Subject: Club foosball table

Hello,

We supply offices, youth clubs and bars, and our customers keep asking for a full-size foosball table that stands up to hard play. We expect to sell about 3,000 a year. Please design one.

It is the usual game: eight rods, eleven men a side in a 1-2-5-3 line-up, and a standard 35 mm ball. The playing area should be about 1,200 x 700 mm, within 30 mm either way. Men must turn full circle without touching anything, and the goalkeeper must cover the whole goal. A man who is let go should stay where he was turned. Sliding a rod should take less than 10 N. The ball must not come to rest where nobody can reach it; corners are the usual complaint. Players serve from either long side, collect the ball at the ends without reaching over the field, and keep score up to ten.

The table must fit a space 1.6 m long and 2.0 m wide with all rods drawn right out. Its top edge should be 800 to 1,050 mm above the floor. It stands in dry, heated rooms, on floors up to 20 mm out of level.

It may weigh 100 kg at most. Packed for delivery, no part of it may be more than 450 mm thick, and the buyer must be able to finish the assembly with hex keys.

People will misuse it. Allow for a 1,000 N person sitting on a long side, a rod slammed against its stop with 300 N, 150 N sideways on a drawn-out handle, 200 N on a man's foot at ball height, and a hand pressing on the field with 200 N.

We make games and contract furniture. We have wood and metal workshops and a finishing line, and regular suppliers for castings, turned and pressed parts, plastics, rubber, glass, plating, print and fasteners.

Regards,
Product manager, games

## Design

**What hard play does to a table**

Five loads matter. A sitter puts 1,000 N on one side wall. A slammed rod pushes a wall outward with 300 N. A drawn-out handle bends its rod with 150 N. A trapped ball twists a man with 200 N, and a hand presses the field with 200 N. The men's feet must pass close over the field, so it has to stay flat.

**Fitting eight rods over the field**

The field is 1,184 x 686 mm. Rods 147 mm apart leave 77.5 mm from each goalkeeper's rod to the goal wall (7 x 147 + 2 x 77.5 = 1,184). A man's toe swings on a 72 mm radius, so two men pointing at each other clear by 3 mm. The rod axis is 77 mm above the field, and an upright foot clears it by 5 mm.

Telescopic rods would keep the bare ends away from opponents, but they add a second sliding fit to each rod. I drew plain through rods, each cut for its own stroke, but their bare ends come out up to 375 mm on the opponents' side, blunted only by plugs, and a slammed one can strike an opponent's body or a child's face. The opponents' safety is therefore missed so far. The rods must become telescopic before release; their bending strength, their sliding force and a fixing for the men that leaves the bore free have to be worked out and tested. The model printed below still has the plain through rods. The longest, the defence rod, slides 365 mm, and its handle then reaches 906.5 mm from the middle. Both sides together need 1,813 mm.

The five midfield men stand 124 mm apart. Their 116 mm stroke plus a 25 mm boot covers 141 mm, so no lane is open. The goalkeeper has bolted collars 217 mm to each side, which limit him to 187 mm. His boot reaches 106 mm from the middle, and the goal is 200 mm wide.

**Corners where the ball dies**

Extra men in the corners would break the line-up, so the field itself must rise. A single slope across each corner would leave about 94 cm² of flat field that neither the goalkeeper nor the defence reaches. Each corner therefore has a ramp 232 mm square, with two slopes that meet in a ridge. One falls along the goal wall to the goalkeeper's reach, 11 mm outside the goal opening, the other along the side to the defence's. Both climb 14 mm, which is 3.5 degrees, and the defence's feet still clear them by 4 mm.

On a level sill a ball could stop up to 28 mm beyond the goalkeeper's reach. The field therefore falls 1.7 mm into each goal, starting 16 mm before the goal line. That is 61.5 mm from his rod, and he reaches 67 mm.

One printed 1 mm PET sheet covers board, ramps and sills without a seam. It is slit for 16 mm at each goal post and has to stretch about 0.6 mm over each ridge. At the side walls a boot comes within 24.5 mm, which still reaches a 35 mm ball.

**A stiff side, a light rest**

A slam bends the side wall across its thickness. Suppose the 116 mm strip above the field carries 300 N alone between the end brackets, 1,316 mm apart. At the serving hole the stress is about 5 MPa in 38 mm MDF. In 18 mm board it would be about 24 MPa, around the material's strength. The sides are therefore 38 mm. Using 38 mm for the ends, goal walls and top boards too would add about 15 kg and break the mass limit, so those are 18 mm.

The field is 12 mm MDF in grooves in the sides, with two 72 x 18 mm beams below. Without beams, a 400 mm wide strip would sag about 9 mm under the hand. A beam sags 1 mm, and the field midway between the beams about 2.3 mm. A plain 25 mm board would also do, but weighs some 7 kg more. Two M8 tie rods under the field hold the sides together.

**Legs that come off**

Sides running down to the floor would make a body 762 mm thick even when laid on its side. Instead, four 100 x 80 x 2 mm steel tubes slide up into the corners. Each takes two M8 bolts through the side and one through the end, into rivet nuts. A sitter directly over one leg loads each side bolt with 500 N, or 500 / (8 x 38) = 1.6 MPa on the MDF.

A 50.8 mm tube joins each pair of legs. It slips over welded spigots and is held by M6 screws from below. Levelling feet on M12 studs move about 25 mm out and 5 mm in.

**The rod, its men and its bearings**

The worst bending is in the defence rod. With 150 N at the middle of the drawn-out handle, the moment at the wall is 150 x 506 = 76 Nm. At the nearest cross hole, just inside, 72 Nm gives about 330 MPa. Mild steel would yield. Cold-drawn E355+C tube, 16 mm with a 3 mm wall, yields at 450 MPa or more. It weighs 0.96 kg/m against 1.58 for solid bar, which the player feels at every pass.

Each man is one PVC moulding, held by an M4 screw tapped through the rod. A force of 200 N at 59.5 mm is 11.9 Nm. The screw takes this as a couple over about 23 mm, 520 N a side, or 21 MPa on the thinner 6.2 mm wall. Rigid PVC yields at about 45 MPa.

A 21 g steel pin in the head, centred 22 mm above the axis, balances the boot. Bearing friction has to hold what is left.

The handle is one TPE moulding, pushed 106 mm onto the rod with 0.4 mm of interference. Its grip alone holds an estimated 10 Nm, so an M6 screw pins it as well.

The bearings are nylon (PA6), bored 16.3 mm. A nut on a moulded thread would need an unscrewing mould. Two hooks that snap into an outer ring need only side slides. Rubber bumpers take the slam and pass it to a 52 mm flange, about 0.2 MPa on the wall.

**Serving, returning and counting**

A 48 mm hole in each side, between the two midfield rods, serves the ball. Behind the goal a board leaning 30 degrees turns it down through a gap of 57 mm. It rolls down a 5 degree floor to a 104 x 58 mm window in the end. Where the ball comes to rest, the sill is about 24 mm above the floor, higher than the ball's centre, so the ball waits to be picked up. Ten sliders on a rail at each end have 38 mm of free travel.

**Making 3,000 a year**

- **Boards:** routed or sawn from sheet. Routed housings have 5.5 mm corners, so they run past the square boards or are widened at their ends. The visible boards are painted.
- **Steel:** stock tube, angle and flat, sawn and drilled, and a stamped plate under each leg for the levelling foot's nut. Legs are powder coated; rods and braces are chromed.
- **Mouldings:** 66,000 men and 48,000 bearings a year justify moulds with slides. They need draft and even walls, so the men's boots and bellies are cored.
- **Sheet parts:** the pitch and the rubber foot pads are die cut.
- **Bought:** screws, rivet and weld nuts, studding, counterweight pins, rod plugs and balls.

**Order of assembly**

The factory glues each end into a box with its chute, deflector, goal wall and top board. It snaps the bearings into the sides and glues ramps, pitch and beams to the field. The field goes between the ends, then the sides are bolted to the top boards' brackets and the tie rods go in. The scorers are screwed down, and each handle is pushed onto its rod and pinned.

The buyer screws each pair of legs to its brace, pushes the pairs up into the corners and tightens their bolts and the tie rods. Each rod is fed through one bearing, its bumpers and men, and the other bearing, and the men are screwed fast. Hex keys of 5, 4 and 2.5 mm do all of this. Last, the levelling feet are screwed in by hand and the table is levelled.

**Check against the brief**

- **Playing area, line-up, ball:** met; 1,184 x 686 mm.
- **Full turn:** met; 3 mm between men, and about 2.4 mm at the top board's lip.
- **Goal covered:** met; 106 mm of reach for 100 mm.
- **Men stay put:** to be tested.
- **Sliding under 10 N:** to be tested. A loaded plain rod is under 2 kg, so friction of 0.3 gives under 6 N; a telescopic one adds its second fit.
- **No ball out of reach:** missed in part. A still ball can be touched up to 67 mm from a rod, which leaves a 13 mm band between rods. In the corners the ramps' two slopes lead the ball back to the goalkeeper or the defence, and on the sills the field's fall leads it into the goal; both have to be tried with a ball. Longer men would collide, so the band stays; may a ball that stops there be picked up and served again?
- **Serve, return, score:** met; a 48 mm hole in each side for the 35 mm ball, a 104 x 58 mm window at each end, and ten sliders a team.
- **Space:** met; 1,420 mm long, 1,813 mm wide with rods out.
- **Height:** met; 914 mm, or 918 mm over the scorers.
- **Uneven floor:** met; 25 mm of lift.
- **Dry, heated rooms:** met; ordinary MDF is made for dry indoor use.
- **Mass:** estimated at 90 kg; to be weighed.
- **Body thickness and tools:** met; 408 mm bare, which leaves 42 mm of the 450 mm for packing; hex keys only.
- **Loads:** to be tested. By hand sums the drawn-out defence rod has the least margin, 330 against 450 MPa as a plain rod; the telescopic one needs its own sum.

There are other weak spots. The bumpers turn with the rod and brake it when it is held against its stop. Bearing rings need a lever press, and on a thin board a bearing may float about 0.5 mm. The thick men and handles cool slowly in the mould. Before release the bumpers' drag has to be measured, the rings' spring matched to the board's tolerance, and the cooling time worked out with the moulder.

design.py (build123d, millimetres) builds the pieces and their assembly, and ends with product, the parts list, where each made piece names the folder of its shop programs. Part 1 of 2:

FILE: design.py
"""Full-size foosball table: MDF cabinet, steel legs, eight rods with 22 figures."""
from collections import Counter
from math import cos, radians, sin, tan

from build123d import *


# Cabinet; heights ending in _H are above its lower edge
LENGTH, INNER, SIDE_T, SIDE_H, SIDE_R = 1420, 686, 38, 404, 8
CABINET_Z, BOARD_T, EDGE_R = 510, 18, 1.5
END_X, GOAL_X = 682, 592  # faces toward the field
TOP_H, TOP_LIP = 378, 4.25  # underside and overhang of the top boards
TOP_X, TOP_W = (GOAL_X + END_X + BOARD_T) / 2, END_X + BOARD_T - GOAL_X + 2 * TOP_LIP
FIELD_H, GOAL_W, GOAL_RISE = 288, 200, 70
SERVE_D, SERVE_H = 48, 353
WINDOW_Y, WINDOW_H, WINDOW_SIZE = 152, 158, (104, 58)
THIN_T, PITCH_T = 12, 1  # field and chute boards, and the sheet that covers the field
GROOVE, PLAY, ROUTED_R = 6, 0.5, 5.5  # depth, play and corner of all housings
SPAN = INNER + 2 * (GROOVE - PLAY)  # of the boards that are housed in both sides
WALL_H = TOP_H + GROOVE
NOTCH_Y, NOTCH_H, NOTCH_R = 250, 210, 10  # goal wall clears the legs
CHUTE_Y, CHUTE_H, CHUTE_W = (-121, 216), 80, END_X - GOAL_X - BOARD_T + 2 * GROOVE
RETURN_H, RETURN_SLOPE = 112, 5
RETURN_Y, RETURN_L = sum(CHUTE_Y) / 2, CHUTE_Y[1] - CHUTE_Y[0] - THIN_T - 1
DEFLECTOR_LEAN = 30  # a board leans over the ball behind the goal and turns it down
DEFLECTOR_H, DEFLECTOR_LIP = 265, 4  # its lower edge is housed in the end panel
DEFLECTOR_L = (TOP_H - DEFLECTOR_H) / cos(radians(DEFLECTOR_LEAN))
BEAM_X, BEAM_DEPTH, BEAM_SINK = 200, 72, 3  # let into the field's underside
RAMP, RAMP_RISE = 232, 14  # the corners rise along both walls, from within the men's reach
RAMP_SINK = 4  # wedges let into the board carry them
SILL_RUN, SILL_FALL = BOARD_T + 16, 1.7  # the field falls into each goal from within the goalkeeper's reach
BALL_D, BALL_AT, SHOT, SHOT_ANGLE = 35, (250, -180), 440, 35

# Bolts and legs
BOLT_D, BOLT_PITCH, BOLT_HOLE, WASHER_T = 8, 1.25, 9, 1.6
TOP_BOLT, TIE_BOLT = (658, 362), (276, 251)
SIDE_BOLTS_H, END_BOLT_H = (38, 166), 103
RIVET_NUT_D, RIVET_HEAD_D = 11, 12  # the head lies flush
TIE_L, SLEEVE_HOLE = 746, 10.5
ANGLE, ANGLE_T, BRACKET_L, BRACKET_SCREWS = 30, 4, 40, [(-10, 19), (10, 19)]
LEG_W, LEG_D, LEG_R, LEG_Z = 100, 80, 6, 44
LEG_L, LEG_WALL = 666, 2
LEG_X, LEG_Y = END_X - LEG_W / 2, (INNER - LEG_D) / 2
BRACE_D, BRACE_Z = 50.8, 313  # 2 inch tube
BRACE_WALL, BRACE_L = 1.5, INNER - 2 * (LEG_D + PLAY)
SPIGOT_D, SPIGOT_WALL, SPIGOT_L = 47, 5, 36  # welded on each leg; the brace slips over it
SPIGOT_Z = BRACE_Z - (BRACE_D - SPIGOT_D) / 2 + BRACE_WALL  # the screw draws the brace up against it
BRACE_SCREW_D, BRACE_SCREW, BRACE_HOLE = 6, SPIGOT_L / 2, 7  # an M6 screw from below at each end
BRACE_HOLES = [s * (INNER / 2 - LEG_D - BRACE_SCREW) for s in (-1, 1)]
PLATE_T, PLATE_SIZE = 4, (LEG_W, LEG_D, LEG_R)  # covers the tube's cut end and bears on the nut below it
PLATE_Z = LEG_Z - PLATE_T
FOOT_D, FOOT_RIM = 90, 9
FOOT_TALL, FOOT_WALL, FOOT_BOSS = 26, 3, 27
PAD_D, PAD_T = (FOOT_D - 1, 62), 2
STUD_D, STUD_L, STUD_PITCH, STUD_Z = 12, 45, 1.75, 22  # M12
WELD_NUTS = {BOLT_D: (14, 5.6, 0.9), STUD_D: (19, 8.6, 1.4)}  # DIN 929: flats, height as welded, depth of the pilot
BRACKET_HOLE, PLATE_HOLE = 10.5, 14.8  # for the pilots of the DIN 929 nuts

# Rods and what they carry
ROD_D, ROD_H, ROD_PITCH = 16, 365, 147
ROD_WALL, ROD_DEBURR = 3, 0.5
BEARING_XS = [(i - 3.5) * ROD_PITCH for i in range(8)]
FLANGE_D, FLANGE_T, RING_T = 52, 3, 6
BEARING_HOLE, BEARING_BORE, BEARING_SEAT = 24, ROD_D + 0.3, 10
BEARING_END = -SIDE_T - RING_T
SEAT_D, NOSE_D, RING_BORE, RING_SPIGOT = BEARING_HOLE - 0.2, 21, 21.3, 5
HOOK_W, HOOK_L, HOOK_GAP, BARB, BARB_L = 7, 18, 3, 0.6, 2.5
PEG_D, PEG_L, PEG_AT = 4, 5, 19  # keeps the bearing from turning
FIGURE_W, SHOULDER_R, SHOULDER_Z, NECK_R = 34, 15, 1.5, 8
# Oval sections of the figure: height above the rod, half depth, half width
TORSO = [(-47, 8.5, 9.2), (-41, 8.5, 9.2), (-35, 8.5, 9.2), (-29, 8.6, 9.3), (-23, 9.2, 10.7), (-17, 10.7, 15.3),
         (-10, 12.8, 23), (-3, 14.7, 29), (4, 14.7, 28), (9, 12.3, 25), (12.5, 8, 22), (14, 3, 19)]
SKULL = [(15, 6.5, 6.5), (19, 10, 9.5), (24, 12.5, 11.5), (29, 13.3, 12), (34, 12.8, 11.5), (38, 10.5, 9), (40, 7.5, 6), (41, 3, 2.5)]
FACE = [(14.5, 6, 4.5), (17, 9, 7), (21, 10.5, 9), (26, 11.5, 10.5), (31, 11.5, 11), (36, 10.5, 9.5)]
FRINGE_Z, EYE_Z, MOUTH_Z, NECK_Z = 34, 29.5, 21, 14.5
HEEL_Z, INSTEP_Z, TOE_Z, BOOT_W, BOOT_T, TOE_T = -42, -47, -72, 25, 19, 2.2
BOOT_HOLE = [(-6, -44), (5, -46), (0, -71.5)]
BELLY_HOLE = [(-8, 1), (8, 1), (0, -26.5)]  # keeps the belly from sinking
WEIGHT_D, WEIGHT_L, WEIGHT_Z = 12, 24, 10  # a steel pin moulded into the head balances the boot
CROSS_D, CROSS_L, CHEST_SEAT = 4, 30, 14.3  # an M4 screw, tapped through the rod, bears in both walls of each figure and collar
COLLAR_SCREW_L, COLLAR_SEAT = 25, 12
RIDER_BORE, CROSS_HOLE = ROD_D + 0.25, CROSS_D + 0.1  # figures and collars slip over the plated rod by hand
COLLAR_D, COLLAR_L, COLLAR_Y = 28, 25, 217
BUMPER_D, BUMPER_L, BUMPER_BORE = 31, 17, ROD_D - 0.6
HANDLE_L, HANDLE_R = 114, 17
HANDLE_RINGS = [(0, 15.5), (2, 16), (9, 16), (26, 12.5), (31, 12.5), (54, HANDLE_R), (HANDLE_L - 2.5, HANDLE_R), (HANDLE_L - 0.5, HANDLE_R - 2), (HANDLE_L, 3)]
HANDLE_BORE, HANDLE_GRIP, HANDLE_ROD = ROD_D - 0.4, 108, 106  # stretched over the rod, which runs on to the butt
HANDLE_SCREW_D, HANDLE_SCREW, HANDLE_SEAT, HANDLE_HOLE = 6, 9, 13, 6.2  # an M6 screw from below pins it, run in only until it seats
# kind: bearing that it runs in, figures, their pitch, middle to handle, middle to bare end
RODS = {"Goalkeeper": (0, 1, 0, 542, 488), "Defence": (1, 2, 247, 610, 572),
        "Midfield": (3, 5, 124, 510, 450), "Attack": (5, 3, 188, 555, 508)}
SHIFTS = {"Yellow": (25, 90, 51, 51), "Black": (54, 61, 45, 98)}  # how far each rod is pushed in

# Scorers
BEADS, BEAD_L, BEAD_R, BEAD_END_R, SCORE_TRAVEL = 10, 23, 11, 9, 38
POST_L, POST_W, POST_TALL, POST_SCREW = 21, 25, 11, 13.5
RAIL_W, RAIL_T, RAIL_Z = 10, 3, 4.5
RAIL_SOCKET, RAIL_PLAY = 7, 0.3  # play at each edge and end
BEAD_Z = 0.5  # the beads hang on the level rail, clear of the board
POST_Y = (BEADS * BEAD_L + SCORE_TRAVEL) / 2

# Routed housings and openings: middle, length, width, angle
SLOT_W, DADO_W, FIELD_MID = THIN_T + PLAY, BOARD_T + PLAY, FIELD_H - PITCH_T - THIN_T / 2
BEAM_H = FIELD_MID - THIN_T / 2 + BEAM_SINK - BEAM_DEPTH
BEAM_GROOVES = [((s * BEAM_X, 0), SPAN + 2 * GROOVE, DADO_W, 90) for s in (-1, 1)]
SIDE_GROOVES = [((0, FIELD_MID + PLAY / 2), 2 * GOAL_X + BOARD_T, SLOT_W, 0)] + [row for s in (-1, 1) for row in (
    ((s * (GOAL_X + BOARD_T / 2), (NOTCH_H + WALL_H) / 2), WALL_H - NOTCH_H + 2 * GROOVE, DADO_W, 90),
    ((s * BEAM_X, BEAM_H + (BEAM_DEPTH + GROOVE + 1) / 2), BEAM_DEPTH + GROOVE, DADO_W, 90),
    ((s * BEAM_X, BEAM_H + SLOT_W / 2), BOARD_T + 2 * GROOVE, SLOT_W, 0))]
TOP_GROOVES = [((0, s * (END_X - GOAL_X) / 2), INNER + 2 * GROOVE, DADO_W, 0) for s in (-1, 1)]
GOAL_MOUTH = [((0, (FIELD_MID + FIELD_H + GOAL_RISE) / 2), GOAL_W, FIELD_H + GOAL_RISE - FIELD_MID, 0),
              ((0, FIELD_MID + PLAY / 2), GOAL_W + 4 * GROOVE, SLOT_W, 0)]
WINDOW = [((-WINDOW_Y, WINDOW_H), *WINDOW_SIZE, 0)]
PEG_HOLES = [(x, ROD_H - PEG_AT) for x in BEARING_XS]
SIDE_LEG_BOLTS = [(s * LEG_X, h) for s in (-1, 1) for h in SIDE_BOLTS_H]
END_LEG_BOLTS = [(s * LEG_Y, END_BOLT_H) for s in (-1, 1)]
TOP_BOLTS, TIE_BOLTS = ([(s * x, h) for s in (-1, 1)] for x, h in (TOP_BOLT, TIE_BOLT))
BRACKET_PILOTS = [(s * (INNER / 2 - y), TOP_BOLT[0] - TOP_X + x) for s in (-1, 1) for x, y in BRACKET_SCREWS]
POST_PILOTS = [(s * (POST_Y + POST_SCREW), 0) for s in (-1, 1)]
PILOT_D, PILOT_DEPTH = 2.6, 14
LEG_HOLES = [((0, 1), CABINET_Z - LEG_Z + h) for h in SIDE_BOLTS_H] + [((s, 0), CABINET_Z - LEG_Z + END_BOLT_H) for s in (-1, 1)]
UP, DOWN = ((Align.CENTER, Align.CENTER, end) for end in (Align.MIN, Align.MAX))


def chute_grooves(hand):
    """Housings for the chute's walls and floor; the end panel (-1) mirrors the goal wall (1)."""
    walls = [((hand * y, (CHUTE_H + WALL_H) / 2), WALL_H - CHUTE_H + 2 * GROOVE, SLOT_W, 90) for y in CHUTE_Y]
    return walls + [((hand * RETURN_Y, RETURN_H), RETURN_L + THIN_T, SLOT_W, -hand * RETURN_SLOPE)]


def end_grooves():
    """The chute's housings, and between its walls the one for the deflector's lower edge."""
    lean = radians(DEFLECTOR_LEAN)
    low, high = DEFLECTOR_LIP / tan(lean) * cos(lean), THIN_T / sin(lean) + GROOVE / tan(lean)
    return chute_grooves(-1) + [((-RETURN_Y, DEFLECTOR_H + (low + high) / 2), RETURN_L + 2 * THIN_T, high - low + PLAY, 0)]


def housings(rows):
    with BuildSketch() as sketch:
        for middle, length, width, angle in rows:
            with Locations(middle):
                RectangleRounded(length, width, ROUTED_R, rotation=angle)
    return sketch.sketch


def turned(points):
    """A solid of revolution about Z from (radius, z) corners."""
    with BuildPart() as part:
        with BuildSketch(Plane.XZ):
            Polygon(*points, align=None)
        revolve()
    return part.part


def figures(kind):
    _, count, pitch, _, _ = RODS[kind]
    return [(i - (count - 1) / 2) * pitch for i in range(count)]


def collars(kind):
    return [-COLLAR_Y, COLLAR_Y] if kind == "Goalkeeper" else []


def bumper_y(kind):
    return (COLLAR_Y + COLLAR_L / 2 if collars(kind) else figures(kind)[-1] + FIGURE_W / 2) + BUMPER_L / 2


# Boards lie with their routed face on z = 0.
def side_outline():
    with BuildSketch() as outline:
        Rectangle(LENGTH, SIDE_H, align=(Align.CENTER, Align.MIN))
        fillet(outline.vertices().group_by(Axis.Y)[-1], SIDE_R)
    return outline.sketch


def make_side_panel():
    with BuildPart() as part:
        extrude(side_outline(), -SIDE_T)
        fillet(part.edges().group_by(Axis.Z)[0] + part.edges().group_by(Axis.Z)[-1], EDGE_R)
        extrude(housings(SIDE_GROOVES), -GROOVE, mode=Mode.SUBTRACT)
        for spots, d in (([(x, ROD_H) for x in BEARING_XS], BEARING_HOLE), ([(0, SERVE_H)], SERVE_D),
                         (SIDE_LEG_BOLTS + TOP_BOLTS, BOLT_HOLE), (TIE_BOLTS, SLEEVE_HOLE)):
            with Locations(spots):
                Hole(d / 2)
        with Locations(PEG_HOLES):
            Hole(PEG_D / 2, PEG_L + 1)
    return part.part


def make_end_panel():
    with BuildPart() as part:
        Box(INNER, WALL_H, BOARD_T, align=(Align.CENTER, Align.MIN, Align.MAX))
        extrude(housings(end_grooves()), -GROOVE, mode=Mode.SUBTRACT)
        extrude(housings(WINDOW), -BOARD_T, mode=Mode.SUBTRACT)
        with Locations(END_LEG_BOLTS):
            Hole(BOLT_HOLE / 2)
    return part.part


def goal_wall_outline():
    with BuildSketch() as outline:
        with Locations((0, WALL_H)):
            Rectangle(SPAN, WALL_H - NOTCH_H, align=(Align.CENTER, Align.MAX))
            Rectangle(2 * NOTCH_Y, WALL_H - CHUTE_H + 3 * GROOVE, align=(Align.CENTER, Align.MAX))
        fillet(outline.vertices().group_by(Axis.Y)[1].sort_by(Axis.X)[1:3], NOTCH_R)
    return outline.sketch


def make_goal_wall():
    with BuildPart() as part:
        extrude(goal_wall_outline(), -BOARD_T)
        extrude(housings(chute_grooves(1)), -GROOVE, mode=Mode.SUBTRACT)
        extrude(housings(GOAL_MOUTH), -BOARD_T, mode=Mode.SUBTRACT)
    return part.part


def make_top_board():
    with BuildPart() as part:
        Box(INNER, TOP_W, BOARD_T, align=(Align.CENTER, Align.CENTER, Align.MAX))
        fillet(part.edges().group_by(Axis.Z)[0].filter_by(Axis.X), EDGE_R)
        extrude(housings(TOP_GROOVES), -GROOVE, mode=Mode.SUBTRACT)
        with Locations(BRACKET_PILOTS):
            Hole(PILOT_D / 2, PILOT_DEPTH)
        with Locations(Plane.XY.offset(-BOARD_T)), Locations(POST_PILOTS):
            Hole(PILOT_D / 2, PILOT_DEPTH)
    return part.part


def playfield_outline():
    with BuildSketch() as outline:
        Rectangle(2 * GOAL_X, SPAN)
        Rectangle(2 * (GOAL_X + BOARD_T), GOAL_W)  # tongues on the goal sills
        fillet([v for v in outline.vertices() if abs(v.X) < GOAL_X + 1 and abs(v.Y) < GOAL_W], ROUTED_R)
    return outline.sketch


def corner_places():
    """The field's corners, each with X and Y along its two walls."""
    return [Pos(sx * GOAL_X, sy * INNER / 2) * Rot(Z=angle)
            for sx, sy, angle in ((1, 1, 180), (-1, 1, 270), (-1, -1, 0), (1, -1, 90))]


def goal_falls(width):
    """The wedges by which the field falls into both goals, below z = 0."""
    end = GOAL_X + BOARD_T
    with BuildPart() as part:
        with BuildSketch(Plane.XZ):
            for s in (-1, 1):
                Polygon((s * (end - SILL_RUN), 0), (s * end, -SILL_FALL), (s * end, 0), align=None)
        extrude(amount=width / 2, both=True)
    return part.part


def make_playfield():
    with BuildPart() as part:
        extrude(playfield_outline(), -THIN_T)
        with Locations(corner_places()):
            Box(2 * RAMP, 2 * RAMP, 2 * RAMP_SINK, mode=Mode.SUBTRACT)
        relief = RAMP - 0.6 * ROUTED_R  # the cutter clears the pocket's corner for the square ramp
        with Locations([corner * Pos(relief, relief) for corner in corner_places()]):
            Cylinder(ROUTED_R, 2 * RAMP_SINK, mode=Mode.SUBTRACT)
        add(goal_falls(GOAL_W + 2 * PLAY), mode=Mode.SUBTRACT)
        extrude(Pos(Z=-THIN_T) * housings(BEAM_GROOVES), BEAM_SINK, mode=Mode.SUBTRACT)
    return part.part


def make_corner_ramp():
    """One slope falls along each wall; they meet in a ridge from the corner."""
    section = [(0, -RAMP_SINK), (RAMP, -RAMP_SINK), (RAMP, 0), (0, RAMP_RISE)]
    with BuildPart() as part:
        with BuildSketch(Plane.YZ):
            Polygon(*section, align=None)
        extrude(amount=RAMP)
        with BuildSketch(Plane.XZ):
            Polygon(*section, align=None)
        extrude(amount=-RAMP, mode=Mode.INTERSECT)
    return part.part


def pitch_outline():
    with BuildSketch() as outline:
        Rectangle(2 * GOAL_X - PLAY, INNER - PLAY)
        Rectangle(2 * (GOAL_X + BOARD_T), GOAL_W - PLAY)
    return outline.sketch


def make_pitch():
    """The playing face: one printed sheet over board and wedges, slit at the goal posts."""
    with BuildPart() as part:
        extrude(pitch_outline(), PITCH_T)
        for lift, mode in ((PITCH_T, Mode.ADD), (0, Mode.SUBTRACT)):
            with Locations((0, 0, lift)), Locations(corner_places()):
                add(make_corner_ramp(), mode=mode)
        extrude(pitch_outline(), RAMP_RISE + PITCH_T, mode=Mode.INTERSECT)
        for lift, mode in ((0, Mode.ADD), (PITCH_T, Mode.SUBTRACT)):
            with Locations((0, 0, lift)):
                add(goal_falls(GOAL_W - PLAY), mode=mode)
    return part.part


def strip(length, width, thickness):
    with BuildPart() as part:
        Box(length, width, thickness)
    return part.part


def make_beam():
    return strip(SPAN, BEAM_DEPTH, BOARD_T)


def make_chute_wall():
    return strip(TOP_H - CHUTE_H, CHUTE_W, THIN_T)


def make_chute_floor():
    return strip(RETURN_L, CHUTE_W, THIN_T)


def deflector_section():
    """The face lies on y = 0; the bevelled edges bear on end panel and top board."""
    lean = tan(radians(DEFLECTOR_LEAN))
    lip = DEFLECTOR_LIP / lean
    return [(lip, 0), (DEFLECTOR_L, 0), (DEFLECTOR_L - THIN_T * lean, THIN_T), (THIN_T / lean, THIN_T), (lip, DEFLECTOR_LIP)]


def make_deflector():
    with BuildPart() as part:
        with BuildSketch():
            Polygon(*deflector_section(), align=None)
        extrude(amount=RETURN_L / 2, both=True)
    return part.part


def make_bracket():
    with BuildPart() as part:
        with BuildSketch(Plane.YZ):
            Rectangle(ANGLE, ANGLE_T, align=Align.MIN)
            Rectangle(ANGLE_T, ANGLE, align=Align.MIN)
        extrude(amount=BRACKET_L / 2, both=True)
        with Locations(Plane.XZ), Locations((0, TOP_H - TOP_BOLT[1])):
            Hole(BRACKET_HOLE / 2)
        with Locations(Plane.XY.offset(ANGLE_T)), Locations(BRACKET_SCREWS):
            CounterSinkHole(2.25, 4.1, counter_sink_angle=90)
    return part.part


def make_leg():
    with BuildPart() as part:
        with BuildSketch():
            RectangleRounded(LEG_W, LEG_D, LEG_R)
            offset(amount=-LEG_WALL, mode=Mode.SUBTRACT)
        extrude(amount=LEG_L)
        with Locations([Plane((a * LEG_W / 2, b * LEG_D / 2, z), z_dir=(a, b, 0)) for (a, b), z in LEG_HOLES]):
            CounterSinkHole(RIVET_NUT_D / 2, RIVET_HEAD_D / 2, 2 * LEG_WALL, 90)
    return part.part


def make_nut_plate():
    with BuildPart() as part:
        with BuildSketch():
            RectangleRounded(*PLATE_SIZE)
            Circle(PLATE_HOLE / 2, mode=Mode.SUBTRACT)
        extrude(amount=PLATE_T)
    return part.part


def make_brace():
    with BuildPart() as part:
        Cylinder(BRACE_D / 2, BRACE_L)
        Hole(BRACE_D / 2 - BRACE_WALL)
        with Locations(Plane.XZ.offset(BRACE_D / 2)), Locations([(0, z) for z in BRACE_HOLES]):
            Hole(BRACE_HOLE / 2, 2 * BRACE_WALL)
    return part.part


def make_spigot():
    with BuildPart() as part:
        Cylinder(SPIGOT_D / 2, SPIGOT_L, align=UP)
        Hole(SPIGOT_D / 2 - SPIGOT_WALL)
        with Locations(Plane.XZ.offset(SPIGOT_D / 2)), Locations((0, BRACE_SCREW)):
            Hole(BRACE_SCREW_D / 2, 2 * SPIGOT_WALL)
    return part.part

def make_foot():
    rim, boss = FOOT_D / 2, FOOT_BOSS / 2
    with BuildPart() as part:
        add(turned([(0, PAD_T), (rim, PAD_T), (rim - 0.3, PAD_T + FOOT_RIM), (boss, FOOT_TALL - 3), (boss - 0.5, FOOT_TALL), (0, FOOT_TALL)]))
        fillet(part.edges().filter_by(GeomType.CIRCLE).sort_by(Axis.Z)[1], 3)
        inner = rim - FOOT_WALL
        with BuildPart(mode=Mode.SUBTRACT):  # hollow between eight ribs
            add(turned([(0, PAD_T), (inner, PAD_T), (inner - 0.3, FOOT_RIM), (boss, FOOT_TALL - 3 - FOOT_WALL), (boss - 0.3, STUD_Z - 10.5), (0, STUD_Z - 10.5)]))
            with BuildSketch(Plane.XZ):
                Polygon((-0.8, 0), (0.8, 0), (1.1, FOOT_TALL), (-1.1, FOOT_TALL), align=None)
            rib = extrude(amount=rim, both=True, mode=Mode.PRIVATE)
            with PolarLocations(0, 4, angular_range=180):
                add(rib, mode=Mode.SUBTRACT)
        with Locations((0, 0, STUD_Z)):
            add(make_stud(), rotation=(180, 0, 0), mode=Mode.SUBTRACT)
    return part.part


def make_foot_pad():
    with BuildPart() as part:
        Cylinder(PAD_D[0] / 2, PAD_T, align=UP)
        Hole(PAD_D[1] / 2)
    return part.part


def make_rod(kind):
    """Along Y, with the handle toward -Y and the figures facing +X."""
    *_, reach, bare = RODS[kind]
    with BuildPart() as part:
        with BuildSketch(Plane.XZ.offset(-bare)):
            Circle(ROD_D / 2)
            Circle(ROD_D / 2 - ROD_WALL, mode=Mode.SUBTRACT)
        extrude(amount=bare + reach + HANDLE_ROD)
        chamfer(part.edges().group_by(Axis.Y)[-1].sort_by(SortBy.LENGTH)[0], ROD_DEBURR)
        with Locations(Plane.YZ), Locations([(y, 0) for y in figures(kind) + collars(kind)]):
            Hole(CROSS_D / 2)
        with Locations((0, -reach - HANDLE_SCREW, 0)):  # tapped through both walls
            Hole(HANDLE_SCREW_D / 2)
    return part.part


def make_goalkeeper_rod():
    return make_rod("Goalkeeper")


def make_defence_rod():
    return make_rod("Defence")


def make_midfield_rod():
    return make_rod("Midfield")


def make_attack_rod():
    return make_rod("Attack")

def bearing_bore():
    """The land that guides the rod, and the wider way through the sleeve."""
    r = BEARING_BORE / 2
    return turned([(0, 0), (r, 0), (r + 0.12, -BEARING_SEAT), (r + 0.4, BEARING_END + HOOK_L + 2), (r + 0.65, BEARING_END), (0, BEARING_END)])


def make_bearing():
    """Its flange lies on the wall's inner face, z = 0; a cone leads its seat into the hole, and the ring holds the wall against the flange."""
    seat, nose, barb, end = SEAT_D / 2, NOSE_D / 2, RING_BORE / 2 + BARB, BEARING_END
    with BuildPart() as part:
        add(turned([(0, FLANGE_T), (0, end), (nose, end), (nose, -BEARING_SEAT - 3), (seat, -BEARING_SEAT),
                    (seat, 0), (FLANGE_D / 2, 0), (FLANGE_D / 2 - 0.04, FLANGE_T)]))
        Cone(BEARING_BORE / 2, BEARING_BORE / 2 + 0.1, FLANGE_T, align=UP, mode=Mode.SUBTRACT)
        fillet(part.edges().group_by(Axis.Z)[-1], 1)
        with BuildPart():  # barbs with their lead-in
            add(turned([(0, end), (nose, end), (barb, end + BARB_L - 0.5), (barb, end + BARB_L), (0, end + BARB_L)]))
            Box(FLANGE_D, HOOK_W + HOOK_GAP, -2 * end, mode=Mode.INTERSECT)
        add(bearing_bore(), mode=Mode.SUBTRACT)
        with BuildSketch(Plane.YZ), Locations([(s * (HOOK_W + HOOK_GAP) / 2, end) for s in (-1, 1)]):  # slits beside the hooks
            SlotOverall(2 * HOOK_L, HOOK_GAP - 0.5, rotation=90)
        extrude(amount=barb + 1, both=True, taper=-1.5, mode=Mode.SUBTRACT)
        with Locations((0, -PEG_AT, 0)):
            Cone(PEG_D / 2 - 0.4, PEG_D / 2 - 0.05, PEG_L, align=DOWN)
    return part.part


def make_bearing_ring():
    """Its rim lies on the wall's outer face, z = 0, and its web springs to the wall's thickness; the spigot centres it in the hole."""
    bore, spigot, rim, ledge = RING_BORE / 2, BEARING_HOLE / 2 - 0.15, FLANGE_D / 2, RING_T - BARB_L
    with BuildPart() as part:
        add(turned([(bore, ledge), (bore + 0.1, -RING_SPIGOT), (spigot - 0.1, -RING_SPIGOT), (spigot, 1), (spigot + 2, ledge),
                    (rim - 3.3, ledge), (rim - 3, 0), (rim, 0), (rim - 0.15, RING_T), (bore + BARB + 0.3, RING_T), (bore + BARB + 0.2, ledge)]))
        fillet(part.edges().group_by(Axis.Z)[-1].sort_by(SortBy.LENGTH)[-1], 2)
    return part.part


def rod_bore(width):
    """Half of the bore, from the middle toward +Y, with its lead-in."""
    r = RIDER_BORE / 2
    return Rot(X=-90) * turned([(0, 0), (r, 0), (r, width / 2 - 1), (r + 0.5, width / 2), (0, width / 2)])


def rod_seat(width, seat):
    """The bore for the rod, with the cross hole and the seat of its screw."""
    with BuildPart() as part:
        add(rod_bore(width))
        mirror(about=Plane.XZ)
        with Locations(Plane.YZ, Plane.ZY):
            Cone(CROSS_HOLE / 2 - 0.08, CROSS_HOLE / 2 + 0.09, seat + 3, align=UP)
        with BuildSketch(Plane.YZ.offset(seat)):
            Circle(3.9)
        extrude(amount=3, taper=-1)
    return part.part


def boot_profile():
    heel, instep = (-BOOT_T / 2 - 1, HEEL_Z), (BOOT_T / 2, INSTEP_Z)
    with BuildSketch(Plane.XZ) as sketch:
        with BuildLine():
            Polyline(heel, (0, HEEL_Z + 0.5), instep)
            RadiusArc(instep, (TOE_T / 2, TOE_Z), 150)
            Line((TOE_T / 2, TOE_Z), (-TOE_T / 2, TOE_Z))
            RadiusArc((-TOE_T / 2, TOE_Z), heel, 300)
        make_face()
    return sketch.sketch


def figure_holes():
    """The +Y halves of the hole under the ankle and of the hollow below the rod."""
    with BuildPart() as part:
        with BuildSketch(Plane.XZ) as sketch:
            for corners in (BOOT_HOLE, BELLY_HOLE):
                Polygon(*corners, align=None)
            fillet(sketch.vertices(), 3)
        extrude(amount=FIGURE_W / 2 + 1, dir=(0, 1, 0), taper=-0.7)
    return part.part


def ovals(rows):
    with BuildPart() as part:
        for z, deep, wide in rows:
            with BuildSketch(Plane.XY.offset(z)):
                Ellipse(deep, wide, rotation=180)
        loft()
    return part.part


def figure_head():
    with BuildPart() as part:
        add(ovals(SKULL))
        with BuildSketch(Plane.XZ):  # hairline
            Polygon((1, 10), (2, EYE_Z - 2), (6, FRINGE_Z - 1), (16, FRINGE_Z + 0.5), (16, 10), align=None)
        extrude(amount=FIGURE_W / 2, both=True, mode=Mode.SUBTRACT)
        add(ovals(FACE))
        with Locations([(13.2, s * 4.4, EYE_Z) for s in (-1, 1)]):  # eyes
            Sphere(3.4, mode=Mode.SUBTRACT)
        with BuildSketch(Plane.YZ.offset(9)), Locations((0, EYE_Z - 2.5)):  # nose
            Trapezoid(6.5, 8, 76)
        with BuildSketch(Plane.YZ.offset(13.5)), Locations((0, EYE_Z - 4)):
            Trapezoid(3, 2.5, 76)
        loft()
        with BuildSketch(Plane.YZ.offset(9.2)), Locations((0, MOUTH_Z)):  # mouth
            SlotOverall(5.5, 1.2)
        extrude(amount=2, taper=-8, mode=Mode.SUBTRACT)
    return part.part


def make_counterweight():
    with BuildPart() as part:
        Cylinder(WEIGHT_D / 2, WEIGHT_L, align=UP)
        chamfer(part.edges().filter_by(GeomType.CIRCLE), 0.1 * WEIGHT_D)
    return part.part


def make_figure():
    """One moulding round its counterweight; it faces +X."""
    half = FIGURE_W / 2
    with BuildPart() as part:
        with BuildSketch(Plane.XY.offset(SHOULDER_Z)) as rim:  # the shoulders run out in the ribs
            Polygon((0, half - 10), (SHOULDER_R, half - 4), (SHOULDER_R, half + 0.6), (0, half + 0.6), align=None)
            fillet(rim.vertices().group_by(Axis.X)[-1], 2.3)
            mirror(about=Plane.XZ)
        revolve(axis=Axis((0, 0, SHOULDER_Z), (0, 1, 0)))
        add(ovals(TORSO))
        Box(2 * FIGURE_W, FIGURE_W, -2 * TOE_Z, mode=Mode.INTERSECT)  # flats for the bumpers
        Cylinder(NECK_R, MOUTH_Z, align=UP)
        add(figure_head())
        extrude(boot_profile(), BOOT_W / 2, both=True)
        for hollow in (figure_holes(), figure_holes().mirror(Plane.XZ), rod_seat(FIGURE_W, CHEST_SEAT), Pos(Z=WEIGHT_Z) * make_counterweight()):
            add(hollow, mode=Mode.SUBTRACT)
        for s in (-1, 1):
            with BuildSketch(Plane((s * 1.5, 0, HEEL_Z + 11), (0, 0, 1), (s, 0, 0))):  # recess between the legs
                SlotOverall(21, 5.5)
            extrude(amount=SHOULDER_R, taper=-2, mode=Mode.SUBTRACT)
            with BuildSketch(Plane((0, 0, NECK_Z), (0, 1, 0), (s, 0, 0))):  # left by the jaws that hold the weight in the mould
                SlotOverall(5, 1.3)
            extrude(amount=NECK_R + 1, taper=-1, mode=Mode.SUBTRACT)
    return part.part


def make_collar():
    with BuildPart() as part:
        Cylinder(COLLAR_D / 2, COLLAR_L, rotation=(90, 0, 0))
        fillet(part.edges().filter_by(GeomType.CIRCLE), 1.5)
        add(rod_seat(COLLAR_L, COLLAR_SEAT), mode=Mode.SUBTRACT)
    return part.part


def make_bumper():
    with BuildPart() as part:
        Cylinder(BUMPER_D / 2, BUMPER_L)
        fillet(part.edges().filter_by(GeomType.CIRCLE), 2)
        Hole(BUMPER_BORE / 2)
    return part.part


def handle_bore():
    r = HANDLE_BORE / 2
    return turned([(0, 0), (r + 1, 0), (r, 2), (r, HANDLE_GRIP), (0, HANDLE_GRIP)])


def make_handle():
    """One moulding, along Z from its mouth; the screw enters from -Y."""
    with BuildPart() as part:
        for z, radius in HANDLE_RINGS:
            with BuildSketch(Plane.XY.offset(z)):
                RegularPolygon(radius, 8)
        loft(ruled=True)
        add(handle_bore(), mode=Mode.SUBTRACT)
        with Locations(Plane.XZ.offset(HANDLE_SEAT)), Locations((0, HANDLE_SCREW)):
            Cone(HANDLE_HOLE / 2, HANDLE_HOLE / 2 + 0.1, HANDLE_SEAT / 2, align=DOWN, mode=Mode.SUBTRACT)
            Cone(5.4, 5.6, 8, align=UP, mode=Mode.SUBTRACT)
    return part.part


def rail_room(length, below, above):
    """A drafted passage for the score rail, opening toward -Y, with so much room below and above the rail."""
    with BuildPart() as part:
        with BuildSketch(Plane.XZ), Locations((0, RAIL_Z + (above - below) / 2)):
            Rectangle(RAIL_W + 2 * RAIL_PLAY, RAIL_T + below + above)
        extrude(amount=length, taper=-0.6)
    return part.part


def bead_passage():
    return Pos(Z=-BEAD_Z) * rail_room(BEAD_L / 2, 0.4, 0.1)


def post_socket():
    return Pos(Y=RAIL_SOCKET) * rail_room(RAIL_SOCKET, 0.2, 0.2)


def make_score_rail():
    return strip(2 * (POST_Y + RAIL_SOCKET - RAIL_PLAY), RAIL_W, RAIL_T)


def make_score_bead():
    half = BEAD_L / 2
    with BuildPart() as part:
        with BuildSketch():
            with BuildLine():
                ThreePointArc((BEAD_END_R, -half), (BEAD_R, 0), (BEAD_END_R, half))
                Polyline((BEAD_END_R, half), (0, half), (0, -half), (BEAD_END_R, -half))
            make_face()
        revolve(axis=Axis.Y, revolution_arc=-180)
        with PolarLocations(0, 2):
            add(bead_passage(), mode=Mode.SUBTRACT)
    return part.part


def make_score_post():
    with BuildPart() as part:
        with BuildSketch(Plane.XZ):
            Trapezoid(POST_W, POST_TALL, 70, align=(Align.CENTER, Align.MIN))
        extrude(amount=-POST_L)
        chamfer(part.edges().group_by(Axis.Z)[-1].sort_by(Axis.Y)[-1], POST_TALL - 1, 2.5, reference=part.faces().sort_by(Axis.Y)[-1])
        fillet(part.edges().group_by(Axis.Z)[-1].filter_by(Axis.Y), 6)
        add(post_socket(), mode=Mode.SUBTRACT)
        with Locations((0, POST_SCREW, 0)):
            add(turned([(0, 0), (2, 0), (2, POST_TALL - 4.5), (3.6, POST_TALL - 2.9), (3.7, POST_TALL), (0, POST_TALL)]), mode=Mode.SUBTRACT)
        with BuildSketch(), Locations([(s * 6.5, POST_SCREW, 0) for s in (-1, 1)]):  # cored from below
            RectangleRounded(5, 9, 1.5)
        extrude(amount=5.5, taper=5, mode=Mode.SUBTRACT)
    return part.part


# Bought parts
def button_screw(d, length, head, height, key, shank=None):
    with BuildPart() as part:
        with BuildSketch(Plane.XZ):
            with BuildLine():
                Polyline((0.2 * head, height), (0, height), (0, -length), ((shank or d) / 2, -length), ((shank or d) / 2, 0), (head / 2, 0), (head / 2, 0.15 * height))
                RadiusArc((head / 2, 0.15 * height), (0.2 * head, height), -0.55 * head)
            make_face()
        revolve()
        with BuildSketch(Plane.XY.offset(height)):
            RegularPolygon(key / 2, 6, major_radius=False)
        extrude(amount=-0.6 * height, mode=Mode.SUBTRACT)
    return part.part


def weld_nut(d, hole):
    flats, height, pilot = WELD_NUTS[d]
    with BuildPart() as part:
        with BuildSketch():
            RegularPolygon(flats / 2, 6, major_radius=False)
        extrude(amount=height)
        Cylinder(hole / 2 - 0.05, pilot, align=DOWN)
        Hole(d / 2)
    return part.part


def make_tube_plug():  # closes the rod's bare end
    root, tip = (ROD_D / 2 - ROD_WALL + over for over in (-1, 0.4))
    ribs = [corner for z in (-3, -6, -9) for corner in ((root, z), (tip, z), (tip, z - 0.8), (root, z - 1.5))]
    return turned([(0, 1.5), (ROD_D / 2 - 1, 1.5), (ROD_D / 2, 0.5), (ROD_D / 2, 0), (root, 0), *ribs, (0, -10.5)])


def wood_screw(d, length):
    return turned([(0, 0), (d, 0), (d / 2, -d / 2), (d / 2, 1.2 * d - length), (0.15, -length), (0, -length)])


def make_stud():
    with BuildPart() as part:
        with BuildSketch():
            RegularPolygon(9, 6, major_radius=False)
        extrude(amount=7.5)
        Cylinder(STUD_D / 2, STUD_L, align=DOWN)
    return part.part


def make_sleeve_nut():
    with BuildPart() as part:
        add(button_screw(BOLT_D, 22, 16, 5, 5, shank=10))
        with Locations((0, 0, -22)):
            Hole(BOLT_D / 2, 18)
    return part.part


def make_rivet_nut():
    r, head = RIVET_NUT_D / 2, RIVET_HEAD_D / 2
    return turned([(4.2, 0), (head, 0), (r, r - head), (r, -LEG_WALL), (7, -LEG_WALL), (7, -LEG_WALL - 2), (r, -LEG_WALL - 2),
                   (r, -13), (BOLT_D / 2, -13), (BOLT_D / 2, -4), (4.2, -4)])


if __name__ == "__main__":
    turns, flip = [Rot(), Rot(Z=180)], Rot(X=180)
    cabinet = [turn * Pos(Z=CABINET_Z) for turn in turns]
    sides = [c * Pos(Y=INNER / 2) * Rot(X=90) for c in cabinet]  # far, near
    ends = [c * Pos(X=END_X) * Rot(Z=-90) * Rot(X=90) for c in cabinet]  # right, left
    brackets = [c * Pos(TOP_BOLT[0], 0, TOP_H) * turn * Pos(Y=INNER / 2) * flip for c in cabinet for turn in turns]
    legs = [end * Pos(X=LEG_X) * turn * Pos(Y=LEG_Y) for end in turns for turn in turns]
    field = Pos(Z=CABINET_Z + FIELD_H - PITCH_T)
    side_bolts = [s * Pos(x, h, -SIDE_T) * flip for s in sides for x, h in SIDE_LEG_BOLTS + TOP_BOLTS]
    end_bolts = [e * Pos(y, h, -BOARD_T) * flip for e in ends for y, h in END_LEG_BOLTS]
    rivet_nuts = [end * Pos(LEG_X + a * LEG_W / 2, s * (LEG_Y + b * LEG_D / 2), LEG_Z + z) * Plane(origin=(0, 0, 0), z_dir=(a, s * b, 0)).location
                  for end in turns for s in (1, -1) for (a, b), z in LEG_HOLES if a >= 0]
    rods = {(team, kind): turn * Pos(BEARING_XS[RODS[kind][0]], shift, CABINET_Z + ROD_H)
            for team, turn in zip(SHIFTS, turns) for kind, shift in zip(RODS, SHIFTS[team])}
    men = {team: [rods[team, kind] * Pos(Y=y) for kind in RODS for y in figures(kind)] for team in SHIFTS}
    all_men = men["Yellow"] + men["Black"]
    stop_collars = [at * Pos(Y=y) for (_, kind), at in rods.items() for y in collars(kind)]
    grips = [at * Pos(Y=-RODS[kind][3]) * Rot(X=90) for (_, kind), at in rods.items()]
    scorers = {team: Pos(s * TOP_X, 0, CABINET_Z + TOP_H + BOARD_T) for team, s in zip(SHIFTS, (-1, 1))}
    posts = {team: [at * turn * Pos(Y=POST_Y) for turn in turns] for team, at in scorers.items()}
    beads = {team: [at * Pos(0, POST_Y - SCORE_TRAVEL - (i + 0.5) * BEAD_L, BEAD_Z) for i in range(BEADS)] for team, at in scorers.items()}

    def copies(piece, places):
        return [place * piece for place in places]

    figure, bead, post, rail = make_figure(), make_score_bead(), make_score_post(), make_score_rail()
    m6_screw = button_screw(HANDLE_SCREW_D, 20, 10.5, 3.3, 4)
    assembly = Compound(children=[
        *copies(make_side_panel(), sides),  # Side panel
        *copies(make_end_panel(), ends),  # End panel
        *copies(make_goal_wall(), [c * Pos(X=GOAL_X + BOARD_T) * Rot(Z=90) * Rot(X=90) for c in cabinet]),  # Goal wall
        *copies(make_top_board(), [c * Pos(TOP_X, 0, TOP_H) * Rot(Z=90) * flip for c in cabinet]),  # Top board
        *copies(make_chute_wall(), [e * Pos(-y, (TOP_H + CHUTE_H) / 2, CHUTE_W / 2 - GROOVE) * Rot(Z=90) * Rot(X=90) for e in ends for y in CHUTE_Y]),  # Chute wall
        *copies(make_chute_floor(), [e * Pos(-RETURN_Y, RETURN_H, CHUTE_W / 2 - GROOVE) * Rot(Z=RETURN_SLOPE) * Rot(X=90) for e in ends]),  # Chute floor
        *copies(make_deflector(), [e * Pos(-RETURN_Y, DEFLECTOR_H, -GROOVE) * Rot(X=DEFLECTOR_LEAN) * Rot(Z=90) * Rot(X=-90) for e in ends]),  # Deflector
        field * make_playfield(),  # Playfield-1
        field * make_pitch(),  # Pitch-1
        *copies(make_corner_ramp(), [field * corner for corner in corner_places()]),  # Corner ramp
        *copies(make_beam(), [c * Pos(BEAM_X, 0, BEAM_H + BEAM_DEPTH / 2) * Rot(Z=90) * Rot(X=90) for c in cabinet]),  # Beam
        *copies(Cylinder(BOLT_D / 2, TIE_L, align=DOWN), [c * Pos(TIE_BOLT[0], -TIE_L / 2, TIE_BOLT[1]) * Rot(X=90) for c in cabinet]),  # Tie rod
        *copies(make_sleeve_nut(), [s * Pos(x, h, -SIDE_T) * flip for s in sides for x, h in TIE_BOLTS]),  # Sleeve nut
        *copies(make_bracket(), brackets),  # Bracket
        *copies(wood_screw(4, 16), [b * Pos(x, y, ANGLE_T) for b in brackets for x, y in BRACKET_SCREWS]),  # Bracket screw
        *copies(weld_nut(BOLT_D, BRACKET_HOLE), [b * Pos(0, ANGLE_T, TOP_H - TOP_BOLT[1]) * Rot(X=-90) for b in brackets]),  # Bracket nut
        *copies(make_leg(), [leg * Pos(Z=LEG_Z) for leg in legs]),  # Leg
        *copies(make_rivet_nut(), rivet_nuts),  # Rivet nut
        *copies(make_nut_plate(), [leg * Pos(Z=PLATE_Z) for leg in legs]),  # Nut plate
        *copies(weld_nut(STUD_D, PLATE_HOLE), [leg * Pos(Z=PLATE_Z) * flip for leg in legs]),  # Leg nut
        *copies(make_brace(), [turn * Pos(LEG_X, 0, BRACE_Z) * Rot(X=90) for turn in turns]),  # Brace
        *copies(make_spigot(), [leg * Pos(0, -LEG_D / 2, SPIGOT_Z) * Rot(X=90) for leg in legs]),  # Spigot
        *copies(m6_screw, [leg * Pos(0, -LEG_D / 2 - BRACE_SCREW, BRACE_Z - BRACE_D / 2) * flip for leg in legs]),  # Brace screw
        *copies(make_foot(), legs),  # Foot
        *copies(make_stud(), [leg * Pos(Z=STUD_Z) * flip for leg in legs]),  # Foot stud
        *copies(make_foot_pad(), legs),  # Foot pad

        *copies(turned([(4.2, 0), (8, 0), (8, WASHER_T), (4.2, WASHER_T)]), side_bolts + end_bolts),  # Washer
        *copies(button_screw(BOLT_D, 55, 14, 4.4, 5), [b * Pos(Z=WASHER_T) for b in side_bolts]),  # Side bolt
        *copies(button_screw(BOLT_D, 35, 14, 4.4, 5), [b * Pos(Z=WASHER_T) for b in end_bolts]),  # End bolt
        *copies(make_bearing(), [s * Pos(x, ROD_H) for s in sides for x in BEARING_XS]),  # Bearing
        *copies(make_bearing_ring(), [s * Pos(x, ROD_H, -SIDE_T) * flip for s in sides for x in BEARING_XS]),  # Bearing ring
        *copies(make_goalkeeper_rod(), [rods[team, "Goalkeeper"] for team in SHIFTS]),  # Goalkeeper rod
        *copies(make_defence_rod(), [rods[team, "Defence"] for team in SHIFTS]),  # Defence rod
        *copies(make_midfield_rod(), [rods[team, "Midfield"] for team in SHIFTS]),  # Midfield rod
        *copies(make_attack_rod(), [rods[team, "Attack"] for team in SHIFTS]),  # Attack rod
        *copies(make_tube_plug(), [at * Pos(Y=RODS[kind][4]) * Rot(X=-90) for (_, kind), at in rods.items()]),  # Rod plug
        *copies(figure, men["Yellow"]),  # Yellow figure
        *copies(figure, men["Black"]),  # Black figure
        *copies(make_counterweight(), [at * Pos(Z=WEIGHT_Z) for at in all_men]),  # Counterweight
        *copies(button_screw(CROSS_D, CROSS_L, 7.6, 2.2, 2.5), [at * Pos(X=CHEST_SEAT) * Rot(Y=90) for at in all_men]),  # Cross screw
        *copies(make_collar(), stop_collars),  # Collar
        *copies(button_screw(CROSS_D, COLLAR_SCREW_L, 7.6, 2.2, 2.5), [at * Pos(X=COLLAR_SEAT) * Rot(Y=90) for at in stop_collars]),  # Collar screw
        *copies(make_bumper(), [at * Pos(Y=s * bumper_y(kind)) * Rot(X=90) for (_, kind), at in rods.items() for s in (-1, 1)]),  # Bumper
        *copies(make_handle(), grips),  # Handle
        *copies(m6_screw, [g * Pos(0, -HANDLE_SEAT, HANDLE_SCREW) * Rot(X=90) for g in grips]),  # Handle screw
        scorers["Yellow"] * Pos(Z=RAIL_Z) * Rot(Z=90) * rail,  # Yellow rail-1
        scorers["Black"] * Pos(Z=RAIL_Z) * Rot(Z=90) * rail,  # Black rail-1
        *copies(post, posts["Yellow"]),  # Yellow post

        *copies(post, posts["Black"]),  # Black post
        *copies(bead, beads["Yellow"]),  # Yellow bead
        *copies(bead, beads["Black"]),  # Black bead
        *copies(wood_screw(3.5, 20), [p * Pos(0, POST_SCREW, POST_TALL - 3) for team in SHIFTS for p in posts[team]]),  # Post screw
        field * Pos(*BALL_AT, PITCH_T + BALL_D / 2) * Sphere(BALL_D / 2),  # Ball-1
    ])

    BLACK, YELLOW, STEEL = "#24262b", "#eda92b", "mild steel S235"

    def made(folder, material, finish, **more):
        return {"folder": folder, "material": material, "finish": finish, **more}

    def thread(male, d, pitch, start, end):
        return [{"male": male, "d": d, "pitch": pitch, "from": [0, 0, start], "to": [0, 0, end]}]

    def din_929(d, pitch, grams):
        _, height, pilot = WELD_NUTS[d]
        return {"bought": f"hexagon weld nut DIN 929 M{d}", "material": "steel", "finish": "steel", "grams": grams, "threads": thread(False, d, pitch, -pilot, height)}

    pieces = {
        "Side panel": made("side_panel", "MDF", "#272c34 paint"),
        "End panel": made("end_panel", "MDF", "#272c34 paint"),
        "Goal wall": made("goal_wall", "MDF", "#cfe6ee paint"),
        "Top board": made("top_board", "MDF", "#2e2d33 paint"),
        "Chute wall": made("chute_wall", "MDF", "#45484b paint"),
        "Chute floor": made("chute_floor", "MDF", "black paint"),
        "Deflector": made("deflector", "MDF", "#6b6e72 paint"),
        "Playfield": made("playfield", "MDF", "MDF"),
        "Pitch": made("pitch", "PET", "#62c9c6 plastic"),
        "Corner ramp": made("corner_ramp", "MDF", "MDF"),
        "Beam": made("beam", "MDF", "MDF"),
        "Bracket": made("bracket", STEEL, "zinc steel"),
        "Leg": made("leg", STEEL, "#15161a paint"),
        "Nut plate": made("nut_plate", STEEL, "#15161a paint"),
        "Spigot": made("spigot", STEEL, "#15161a paint"),
        "Brace": made("brace", STEEL, "chrome"),
        "Foot": made("foot", "PA6", BLACK + " plastic"),
        "Foot pad": made("foot_pad", "rubber", "black rubber"),
        "Bearing": made("bearing", "PA6", "black plastic"),
        "Bearing ring": made("bearing_ring", "PA6", "black plastic"),
        **{f"{kind} rod": made(f"{kind.lower()}_rod", "structural steel S355", "chrome") for kind in RODS},  # cold-drawn E355+C tube, yield 450 MPa or more
        **{f"{team} {piece}": made(folder, material, colour + " plastic") for team, colour in zip(SHIFTS, (YELLOW, BLACK))  # the men are rigid high-impact PVC
           for piece, folder, material in (("figure", "figure", "PVC"), ("post", "score_post", "ABS"), ("bead", "score_bead", "ABS"))},
        **{f"{team} rail": made("score_rail", STEEL, colour + " paint") for team, colour in zip(SHIFTS, (YELLOW, BLACK))},
        "Collar": made("collar", "ABS", BLACK + " plastic"),
        "Bumper": made("bumper", "rubber NR", "black rubber"),
        "Handle": made("handle", "TPE", "#33373f plastic"),  # Shore A 90
        "Side bolt": {"bought": "ISO7380 M8x55 with locking patch", "finish": "zinc steel"},
        "End bolt": {"bought": "ISO7380 M8x35 with locking patch", "finish": "zinc steel"},
        "Washer": {"bought": "ISO7089 M8", "finish": "zinc steel"},
        "Tie rod": {"bought": f"ROD M{BOLT_D}x{TIE_L}", "finish": "zinc steel"},
        "Cross screw": {"bought": f"ISO7380 M{CROSS_D}x{CROSS_L} with locking patch", "finish": "zinc steel"},
        "Collar screw": {"bought": f"ISO7380 M{CROSS_D}x{COLLAR_SCREW_L} with locking patch", "finish": "zinc steel"},
        "Handle screw": {"bought": "ISO7380 M6x20 with locking patch", "finish": "zinc steel"},
        "Brace screw": {"bought": "ISO7380 M6x20 with locking patch", "finish": "zinc steel"},
        "Counterweight": {"bought": f"ISO2338 {WEIGHT_D}x{WEIGHT_L}", "finish": "zinc steel"},
        "Bracket screw": {"bought": "WOOD 4x16"},
        "Post screw": {"bought": "WOOD 3.5x20"},
        "Foot stud": {"bought": f"ISO4017 M{STUD_D}x{STUD_L}"},
        "Leg nut": din_929(STUD_D, STUD_PITCH, 14) | {"finish": "#15161a paint"},
        "Bracket nut": din_929(BOLT_D, BOLT_PITCH, 5),
        "Rivet nut": {"bought": "knurled blind rivet nut M8, small countersunk head", "material": "steel", "finish": "zinc steel", "grams": 6, "set": True, "threads": thread(False, BOLT_D, BOLT_PITCH, -4, -13)},
        "Sleeve nut": {"bought": "button-head sleeve nut M8x22 with locking patch", "material": "steel", "finish": "zinc steel", "grams": 11, "threads": thread(False, BOLT_D, BOLT_PITCH, -22, -4)},
        "Rod plug": {"bought": f"ribbed plug for {ROD_D} x {ROD_WALL} tube", "material": "TPE", "finish": "black plastic", "grams": 1},
        "Ball": {"bought": "table football ball 35 mm", "material": "urethane", "finish": "white plastic", "grams": 26},
    }

    def names(piece, count, first=0):
        return [f"{piece}-{first + i + 1}" for i in range(count)]

    dealt = Counter()

    def take(piece, count=1):
        """The next copies of a piece."""
        dealt[piece] += count
        return names(piece, count, dealt[piece] - count)

    def put(copies, way=None, travel=30):
        return {"put": copies, **({"from": list(way), "travel": travel} if way else {})}

    ABOVE, BELOW = (0, 0, 1), (0, 0, -1)
    bodies, joins, joints, stops, order = {"frame": ["Playfield-1"]}, [], [], [], []

    # Ends: a glued box round the ball chute; each pair of legs is screwed to its brace
    for n, s in ((1, 1), (2, -1)):
        panel, wall, top, floor, deflector, brace = (f"{piece}-{n}" for piece in ("End panel", "Goal wall", "Top board", "Chute floor", "Deflector", "Brace"))
        chute = take("Chute wall", 2) + [floor]
        joins += [[board, other, "glue"] for board in chute + [top] for other in (panel, wall)] + [[deflector, other, "glue"] for other in (panel, top)]
        for name, t in (("a", s), ("b", -s)):
            leg, plate, nut, spigot = take("Leg") + take("Nut plate") + take("Leg nut") + take("Spigot")
            rivets = take("Rivet nut", 3)
            joins += [[nut, plate, "weld"], [plate, leg, "weld"], [spigot, leg, "weld"]]  # projection weld, MAG seam, MAG seam inside the spigot's bore
            joins += [[rivet, leg, "crimp"] for rivet in rivets]
            order += [{"group": f"plate {n}{name}", "steps": [put([plate]), put([nut], BELOW)]},
                      {"group": f"leg {n}{name}", "steps": [put([leg]), put([f"@plate {n}{name}"], BELOW), put([spigot], (0, -t, 0)),
                                                             put(rivets[:2], (0, t, 0)), put(rivets[2:], (s, 0, 0))]}]
            angle, nut = take("Bracket") + take("Bracket nut")
            joins += [[nut, angle, "weld"]]  # projection weld
            order += [{"group": f"bracket {n}{name}", "steps": [put([angle]), put([nut], (0, -t, 0))]}]
        order += [{"group": f"legs {n}", "steps": [put([f"@leg {n}a"]), put([brace], (0, -s, 0), 50), put([f"@leg {n}b"], (0, -s, 0), 50), put(take("Brace screw", 2), BELOW)]},
                  {"group": f"top {n}", "steps": [put([top]), put([f"@bracket {n}a", f"@bracket {n}b"], BELOW), put(take("Bracket screw", 4), BELOW)]},
                  {"group": f"end {n}", "steps": [put([panel]), put(chute + [deflector], (-s, 0, 0), 100), put([wall], (-s, 0, 0)), put([f"@top {n}"], ABOVE, 50)]}]

    # Sides with their bearings; the field with its wedges, pitch and beams
    for n, s in ((1, 1), (2, -1)):
        panel, bearings, rings = f"Side panel-{n}", take("Bearing", 8), take("Bearing ring", 8)
        joins += [[ring, bearing, "snap"] for ring, bearing in zip(rings, bearings)]
        order += [{"group": f"side {n}", "steps": [put([panel]), put(bearings, (0, -s, 0), 60), put(rings, (0, s, 0))]}]
    ramps, beams = names("Corner ramp", 4), names("Beam", 2)
    joins += [[board, "Playfield-1", "glue"] for board in ramps + beams] + [["Pitch-1", board, "glue"] for board in ramps + ["Playfield-1"]]
    order += [{"group": "field", "steps": [put(["Playfield-1"]), put(ramps, ABOVE), put(["Pitch-1"], ABOVE), put(beams, BELOW)]}]

    # Each side is bolted to the ends as it goes on; the legs slide in from below before bolts and tie rods are drawn tight
    order += [put(["@end 1"]), put(["@field"], (-1, 0, 0)), put(["@end 2"], (-1, 0, 0))]
    leg_bolts = []
    for n, s in ((1, 1), (2, -1)):
        washers, bolts, way = take("Washer", 6), take("Side bolt", 6), (0, s, 0)
        order += [put([f"@side {n}"], way), put(washers[4:], way), put(bolts[4:], way, 70)]
        leg_bolts += [put(washers[:4], way), put(bolts[:4], way, 70), put(take("Sleeve nut", 2), way)]
    order += [put(names("Tie rod", 2), (0, -1, 0), 800), put(["@legs 1"], BELOW, 250), put(["@legs 2"], BELOW, 250), *leg_bolts]
    for s in (1, -1):
        order += [put(take("Washer", 2), (s, 0, 0)), put(take("End bolt", 2), (s, 0, 0), 50)]

    # Rods: each is fed through one bearing, its bumpers and figures and the other bearing; it slides between the bumpers and turns without end
    for (team, kind), at in rods.items():
        name, s, shift = f"{team} {kind}".lower(), 1 if team == "Yellow" else -1, SHIFTS[team][list(RODS).index(kind)]
        rod, plug, handle, screw = take(f"{kind} rod") + take("Rod plug") + take("Handle") + take("Handle screw")
        players, weights, screws = (take(piece, len(figures(kind))) for piece in (f"{team} figure", "Counterweight", "Cross screw"))
        rod_collars, bumpers = take("Collar", len(collars(kind))), take("Bumper", 2)
        screws += take("Collar screw", len(rod_collars))
        bodies[name] = [rod, plug, handle, screw, *players, *weights, *rod_collars, *screws, *bumpers]
        joins += [[piece, rod, "press"] for piece in bumpers + [plug, handle]]
        joins += [[player, weight, "overmould"] for player, weight in zip(players, weights)]
        reach, station = INNER / 2 - FLANGE_T - bumper_y(kind) - BUMPER_L / 2, RODS[kind][0]
        bearings = [f"Bearing-{16 - station}", f"Bearing-{station + 1}"] if s > 0 else [f"Bearing-{8 - station}", f"Bearing-{9 + station}"]
        joints += [{"name": name, "type": "turn-slide", "on": "frame", "moves": name, "at": list(at.position), "axis": [0, s, 0],
                    "range": [-reach - shift, reach - shift], "holds_by": "hand"}]
        stops += [{"joint": name + ".slide", "at": end, "between": [bumper, bearing]} for end, bumper, bearing in zip(joints[-1]["range"], bumpers, bearings)]
        order += [{"group": player, "steps": [put([weight]), put([player], BELOW)]} for player, weight in zip(players, weights)]
        order += [{"group": name, "steps": [put([rod]), put([plug], (0, s, 0)), put([handle], (0, -s, 0), 130), put([screw], BELOW, 40)]},
                  put(["@" + player for player in players] + rod_collars, ABOVE, 130), put(bumpers, ABOVE, 80), put(["@" + name], (0, -s, 0), 1200), put(screws, (s, 0, 0), 35)]

    # Levellers: in as far as the nut, out until the stud leaves its nut; in use the table rises and the foot stays
    nut_z = PLATE_Z - WELD_NUTS[STUD_D][1]
